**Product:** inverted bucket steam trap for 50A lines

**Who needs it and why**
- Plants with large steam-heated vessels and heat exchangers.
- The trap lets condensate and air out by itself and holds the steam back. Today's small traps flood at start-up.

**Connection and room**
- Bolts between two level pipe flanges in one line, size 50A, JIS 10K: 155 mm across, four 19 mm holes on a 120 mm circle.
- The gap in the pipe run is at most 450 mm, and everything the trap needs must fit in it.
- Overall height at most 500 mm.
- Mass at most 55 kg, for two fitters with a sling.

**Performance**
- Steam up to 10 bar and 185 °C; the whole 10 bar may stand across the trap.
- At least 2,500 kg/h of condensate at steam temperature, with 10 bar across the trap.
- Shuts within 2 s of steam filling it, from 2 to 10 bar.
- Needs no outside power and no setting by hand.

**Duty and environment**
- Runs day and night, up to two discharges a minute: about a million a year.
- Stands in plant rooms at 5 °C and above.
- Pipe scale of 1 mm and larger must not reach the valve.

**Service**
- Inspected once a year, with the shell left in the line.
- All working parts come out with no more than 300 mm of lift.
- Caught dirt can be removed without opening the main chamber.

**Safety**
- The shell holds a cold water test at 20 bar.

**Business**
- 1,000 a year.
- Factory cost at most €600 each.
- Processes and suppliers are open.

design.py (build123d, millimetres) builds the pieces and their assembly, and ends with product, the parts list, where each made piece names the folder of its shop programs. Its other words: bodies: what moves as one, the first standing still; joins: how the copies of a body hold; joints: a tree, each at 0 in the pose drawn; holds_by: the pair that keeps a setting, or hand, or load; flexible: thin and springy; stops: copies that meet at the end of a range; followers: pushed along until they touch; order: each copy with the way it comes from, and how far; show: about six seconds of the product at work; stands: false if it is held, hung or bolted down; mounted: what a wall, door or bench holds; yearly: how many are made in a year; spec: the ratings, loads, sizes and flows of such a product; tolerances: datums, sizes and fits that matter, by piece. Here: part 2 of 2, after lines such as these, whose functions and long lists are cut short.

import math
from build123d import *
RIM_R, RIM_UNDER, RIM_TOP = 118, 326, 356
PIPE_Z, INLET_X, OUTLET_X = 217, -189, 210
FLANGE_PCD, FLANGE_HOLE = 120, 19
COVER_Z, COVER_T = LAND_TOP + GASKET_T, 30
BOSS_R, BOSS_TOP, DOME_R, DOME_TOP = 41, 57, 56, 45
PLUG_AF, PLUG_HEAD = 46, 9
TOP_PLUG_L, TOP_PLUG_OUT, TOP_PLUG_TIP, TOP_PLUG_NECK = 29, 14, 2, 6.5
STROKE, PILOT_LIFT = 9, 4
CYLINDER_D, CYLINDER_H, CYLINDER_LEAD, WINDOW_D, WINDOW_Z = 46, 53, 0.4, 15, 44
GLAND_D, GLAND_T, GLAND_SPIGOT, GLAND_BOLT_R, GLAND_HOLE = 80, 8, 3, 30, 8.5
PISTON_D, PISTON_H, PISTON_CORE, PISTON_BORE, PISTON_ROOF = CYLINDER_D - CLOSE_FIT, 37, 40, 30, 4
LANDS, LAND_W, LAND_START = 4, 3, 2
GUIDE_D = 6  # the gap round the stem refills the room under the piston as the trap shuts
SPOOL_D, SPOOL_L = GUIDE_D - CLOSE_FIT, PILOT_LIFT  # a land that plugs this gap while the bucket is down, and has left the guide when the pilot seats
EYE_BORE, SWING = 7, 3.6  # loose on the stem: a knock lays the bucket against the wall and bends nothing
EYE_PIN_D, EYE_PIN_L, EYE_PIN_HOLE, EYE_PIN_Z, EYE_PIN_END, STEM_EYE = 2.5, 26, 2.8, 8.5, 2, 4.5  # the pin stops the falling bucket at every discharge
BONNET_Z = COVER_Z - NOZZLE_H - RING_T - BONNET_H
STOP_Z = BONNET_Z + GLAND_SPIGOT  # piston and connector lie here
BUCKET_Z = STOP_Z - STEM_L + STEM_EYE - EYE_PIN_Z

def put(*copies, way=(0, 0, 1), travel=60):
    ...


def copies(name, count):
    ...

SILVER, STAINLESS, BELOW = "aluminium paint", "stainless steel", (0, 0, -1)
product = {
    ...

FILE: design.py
    "bodies": {
        "shell": ["Body-1"],
        "piston": ["Piston-1", "Main valve-1", "Circlip-1"],  # the valve floats 0.3 under its circlip and centres on the seat
        "stem": ["Connector-1", "Connector cap-1", "Cap pin-1", "Pilot valve-1"],  # the pilot floats 0.3 under the cap
        "bucket": ["Eye bolt-1", "Eye pin-1", "Split pin-1", "Bucket-1", "Ballast band-1", "Lock nut-1"],
    },
    "joins": [
        ["Ballast band-1", "Bucket-1", "weld"],  # TIG, round the rim
        ["Screen mesh-1", "Screen-1", "weld"],  # resistance spot welds round both ends
        ["Circlip-1", "Main valve-1", "snap"],
        ["Cap pin-1", "Connector-1", "press"],
        ["Cap pin-1", "Connector cap-1", "press"],
        *[[rivet, "Cover-1", "press"] for rivet in copies("Drive rivet", 2)],
    ],
    "joints": [
        {"name": "float", "type": "slide", "on": "shell", "moves": "stem", "at": [0, 0, BONNET_Z], "axis": [0, 0, 1], "range": [0, PILOT_LIFT + STROKE], "holds_by": "load"},
        {"name": "main valve", "type": "slide", "on": "shell", "moves": "piston", "at": [0, 0, STOP_Z + LAND_START], "axis": [0, 0, 1], "range": [0, STROKE], "holds_by": "load"},
        {"name": "swing", "type": "hinge", "on": "stem", "moves": "bucket", "at": [0, 0, BUCKET_Z + EYE_PIN_Z], "axis": [0, 1, 0], "range": [-SWING, SWING]},  # its play lets it rock the other way too
    ],
    "followers": [{"joint": "main valve", "between": ["Main valve-1", "Pilot valve-1"], "toward": -1}],  # line pressure drives it down after the pilot, not its weight
    "stops": [  # the float rises until pilot, main valve and seat all meet
        {"joint": "float", "at": 0, "between": ["Connector-1", "Gland-1"]},
        {"joint": "main valve", "at": 0, "between": ["Piston-1", "Gland-1"]},
        {"joint": "main valve", "at": STROKE, "between": ["Main valve-1", "Valve seat-1"]},
        *[{"joint": "swing", "at": angle, "between": ["Bucket-1", "Body-1"]} for angle in (-SWING, SWING)],
    ],
    "order": [
        put("Body-1"),
        {"group": "inlet unit", "steps": [put("Inlet pipe-1"), put("Pipe plug-1")]},
        put("@inlet unit", travel=320),  # screwed home by the plug's hexagon
        put("Drain plug-1", way=(-1, 0, 0)),
        put("Drain plug-2", way=(0, 1, 0)),
        put("Cover gasket-1"),
        {"group": "piston unit", "steps": [put("Piston-1"), put("Main valve-1", way=BELOW), put("Circlip-1")]},
        {"group": "pilot unit", "steps": [put("Connector-1"), put("Pilot valve-1"), put("Connector cap-1"), put("Cap pin-1", way=(0, -1, 0))]},
        {"group": "bucket unit", "steps": [put("Bucket-1"), put("Ballast band-1", way=BELOW, travel=100), put("Eye bolt-1"), put("Lock nut-1", way=BELOW, travel=160)]},
        {"group": "bonnet unit", "steps": [put("Bonnet-1"), put("Valve seat-1"), put("Bonnet gasket-1")]},
        {"group": "cover unit", "steps": [  # built with the cover upside down
            put("Cover-1"),
            put("@bonnet unit", way=BELOW),
            put("@piston unit", way=BELOW),
            put("@pilot unit", way=BELOW),
            put("Gland-1", way=BELOW),
            put(*copies("Gland bolt", 3), way=BELOW),
            put("@bucket unit", way=BELOW),
            put("Eye pin-1", way=(0, -1, 0)),
            put("Split pin-1", travel=15),  # goes in straight and is opened afterwards
        ]},
        put("@cover unit", travel=290),
        put(*copies("Cover bolt", 8), *copies("Lobe bolt", 2)),
        {"group": "screen unit", "steps": [put("Screen-1"), put("Screen mesh-1", way=(1, 0, 0), travel=130)]},
        put("@screen unit", way=(1, 0, 0), travel=170),
        put("Plug ring-1", way=(1, 0, 0)),
        put("Screen plug-1", way=(1, 0, 0)),
        put("Top plug-1"),
        put("Nameplate-1"),
        put(*copies("Drive rivet", 2)),
    ],
    "show": [  # steam floats the bucket and shuts both valves; condensate sinks it and they open
        {"move": {"float": PILOT_LIFT + STROKE}, "seconds": 2},
        {"move": {"float": 0}, "seconds": 1},
        {"move": {"float": PILOT_LIFT + STROKE}, "seconds": 2},
        {"move": {"float": 0}, "seconds": 1},
    ],
    "tolerances": {  # the two fits that leak into the room under the piston
        "Bonnet": {"features": [{"at": [CYLINDER_D / 2, 0, WINDOW_Z / 2], "size": "H6", "ra": 0.4}]},
        "Piston": {"features": [{"at": [PISTON_D / 2, 0, LAND_START + LAND_W / 2], "size": "h6", "ra": 0.4}]},
        "Gland": {"features": [{"at": [GUIDE_D / 2, 0, GLAND_T / 2], "size": "H7"}]},
        "Connector": {"features": [{"at": [SPOOL_D / 2, 0, -SPOOL_L / 2], "size": "h6", "ra": 0.4}]},
    },
    "spec": {
        "size": [OUTLET_X - INLET_X, 2 * RIM_R, COVER_Z + BOSS_TOP + TOP_PLUG_OUT + PLUG_HEAD],
        "grams": 45000,
        "celsius": [5, 185],
        "mates": [["Body-1", f"PCD {FLANGE_PCD}"]],
        "loads": [{"in": "Body-1", "bar": 10}, {"in": "Cover-1", "bar": 10}],
        "flows": [{"of": "steam", "bar": 10, "in": [INLET_X + 5, 0, PIPE_Z], "out": [OUTLET_X - 5, 0, PIPE_Z],
                   "open": {"float": 0}, "shut": {"float": PILOT_LIFT + STROKE}, "bore": 14}],  # the whole 10 bar may stand across the valve
    },
    "stands": False,
    "mounted": ["Body-1"],
}
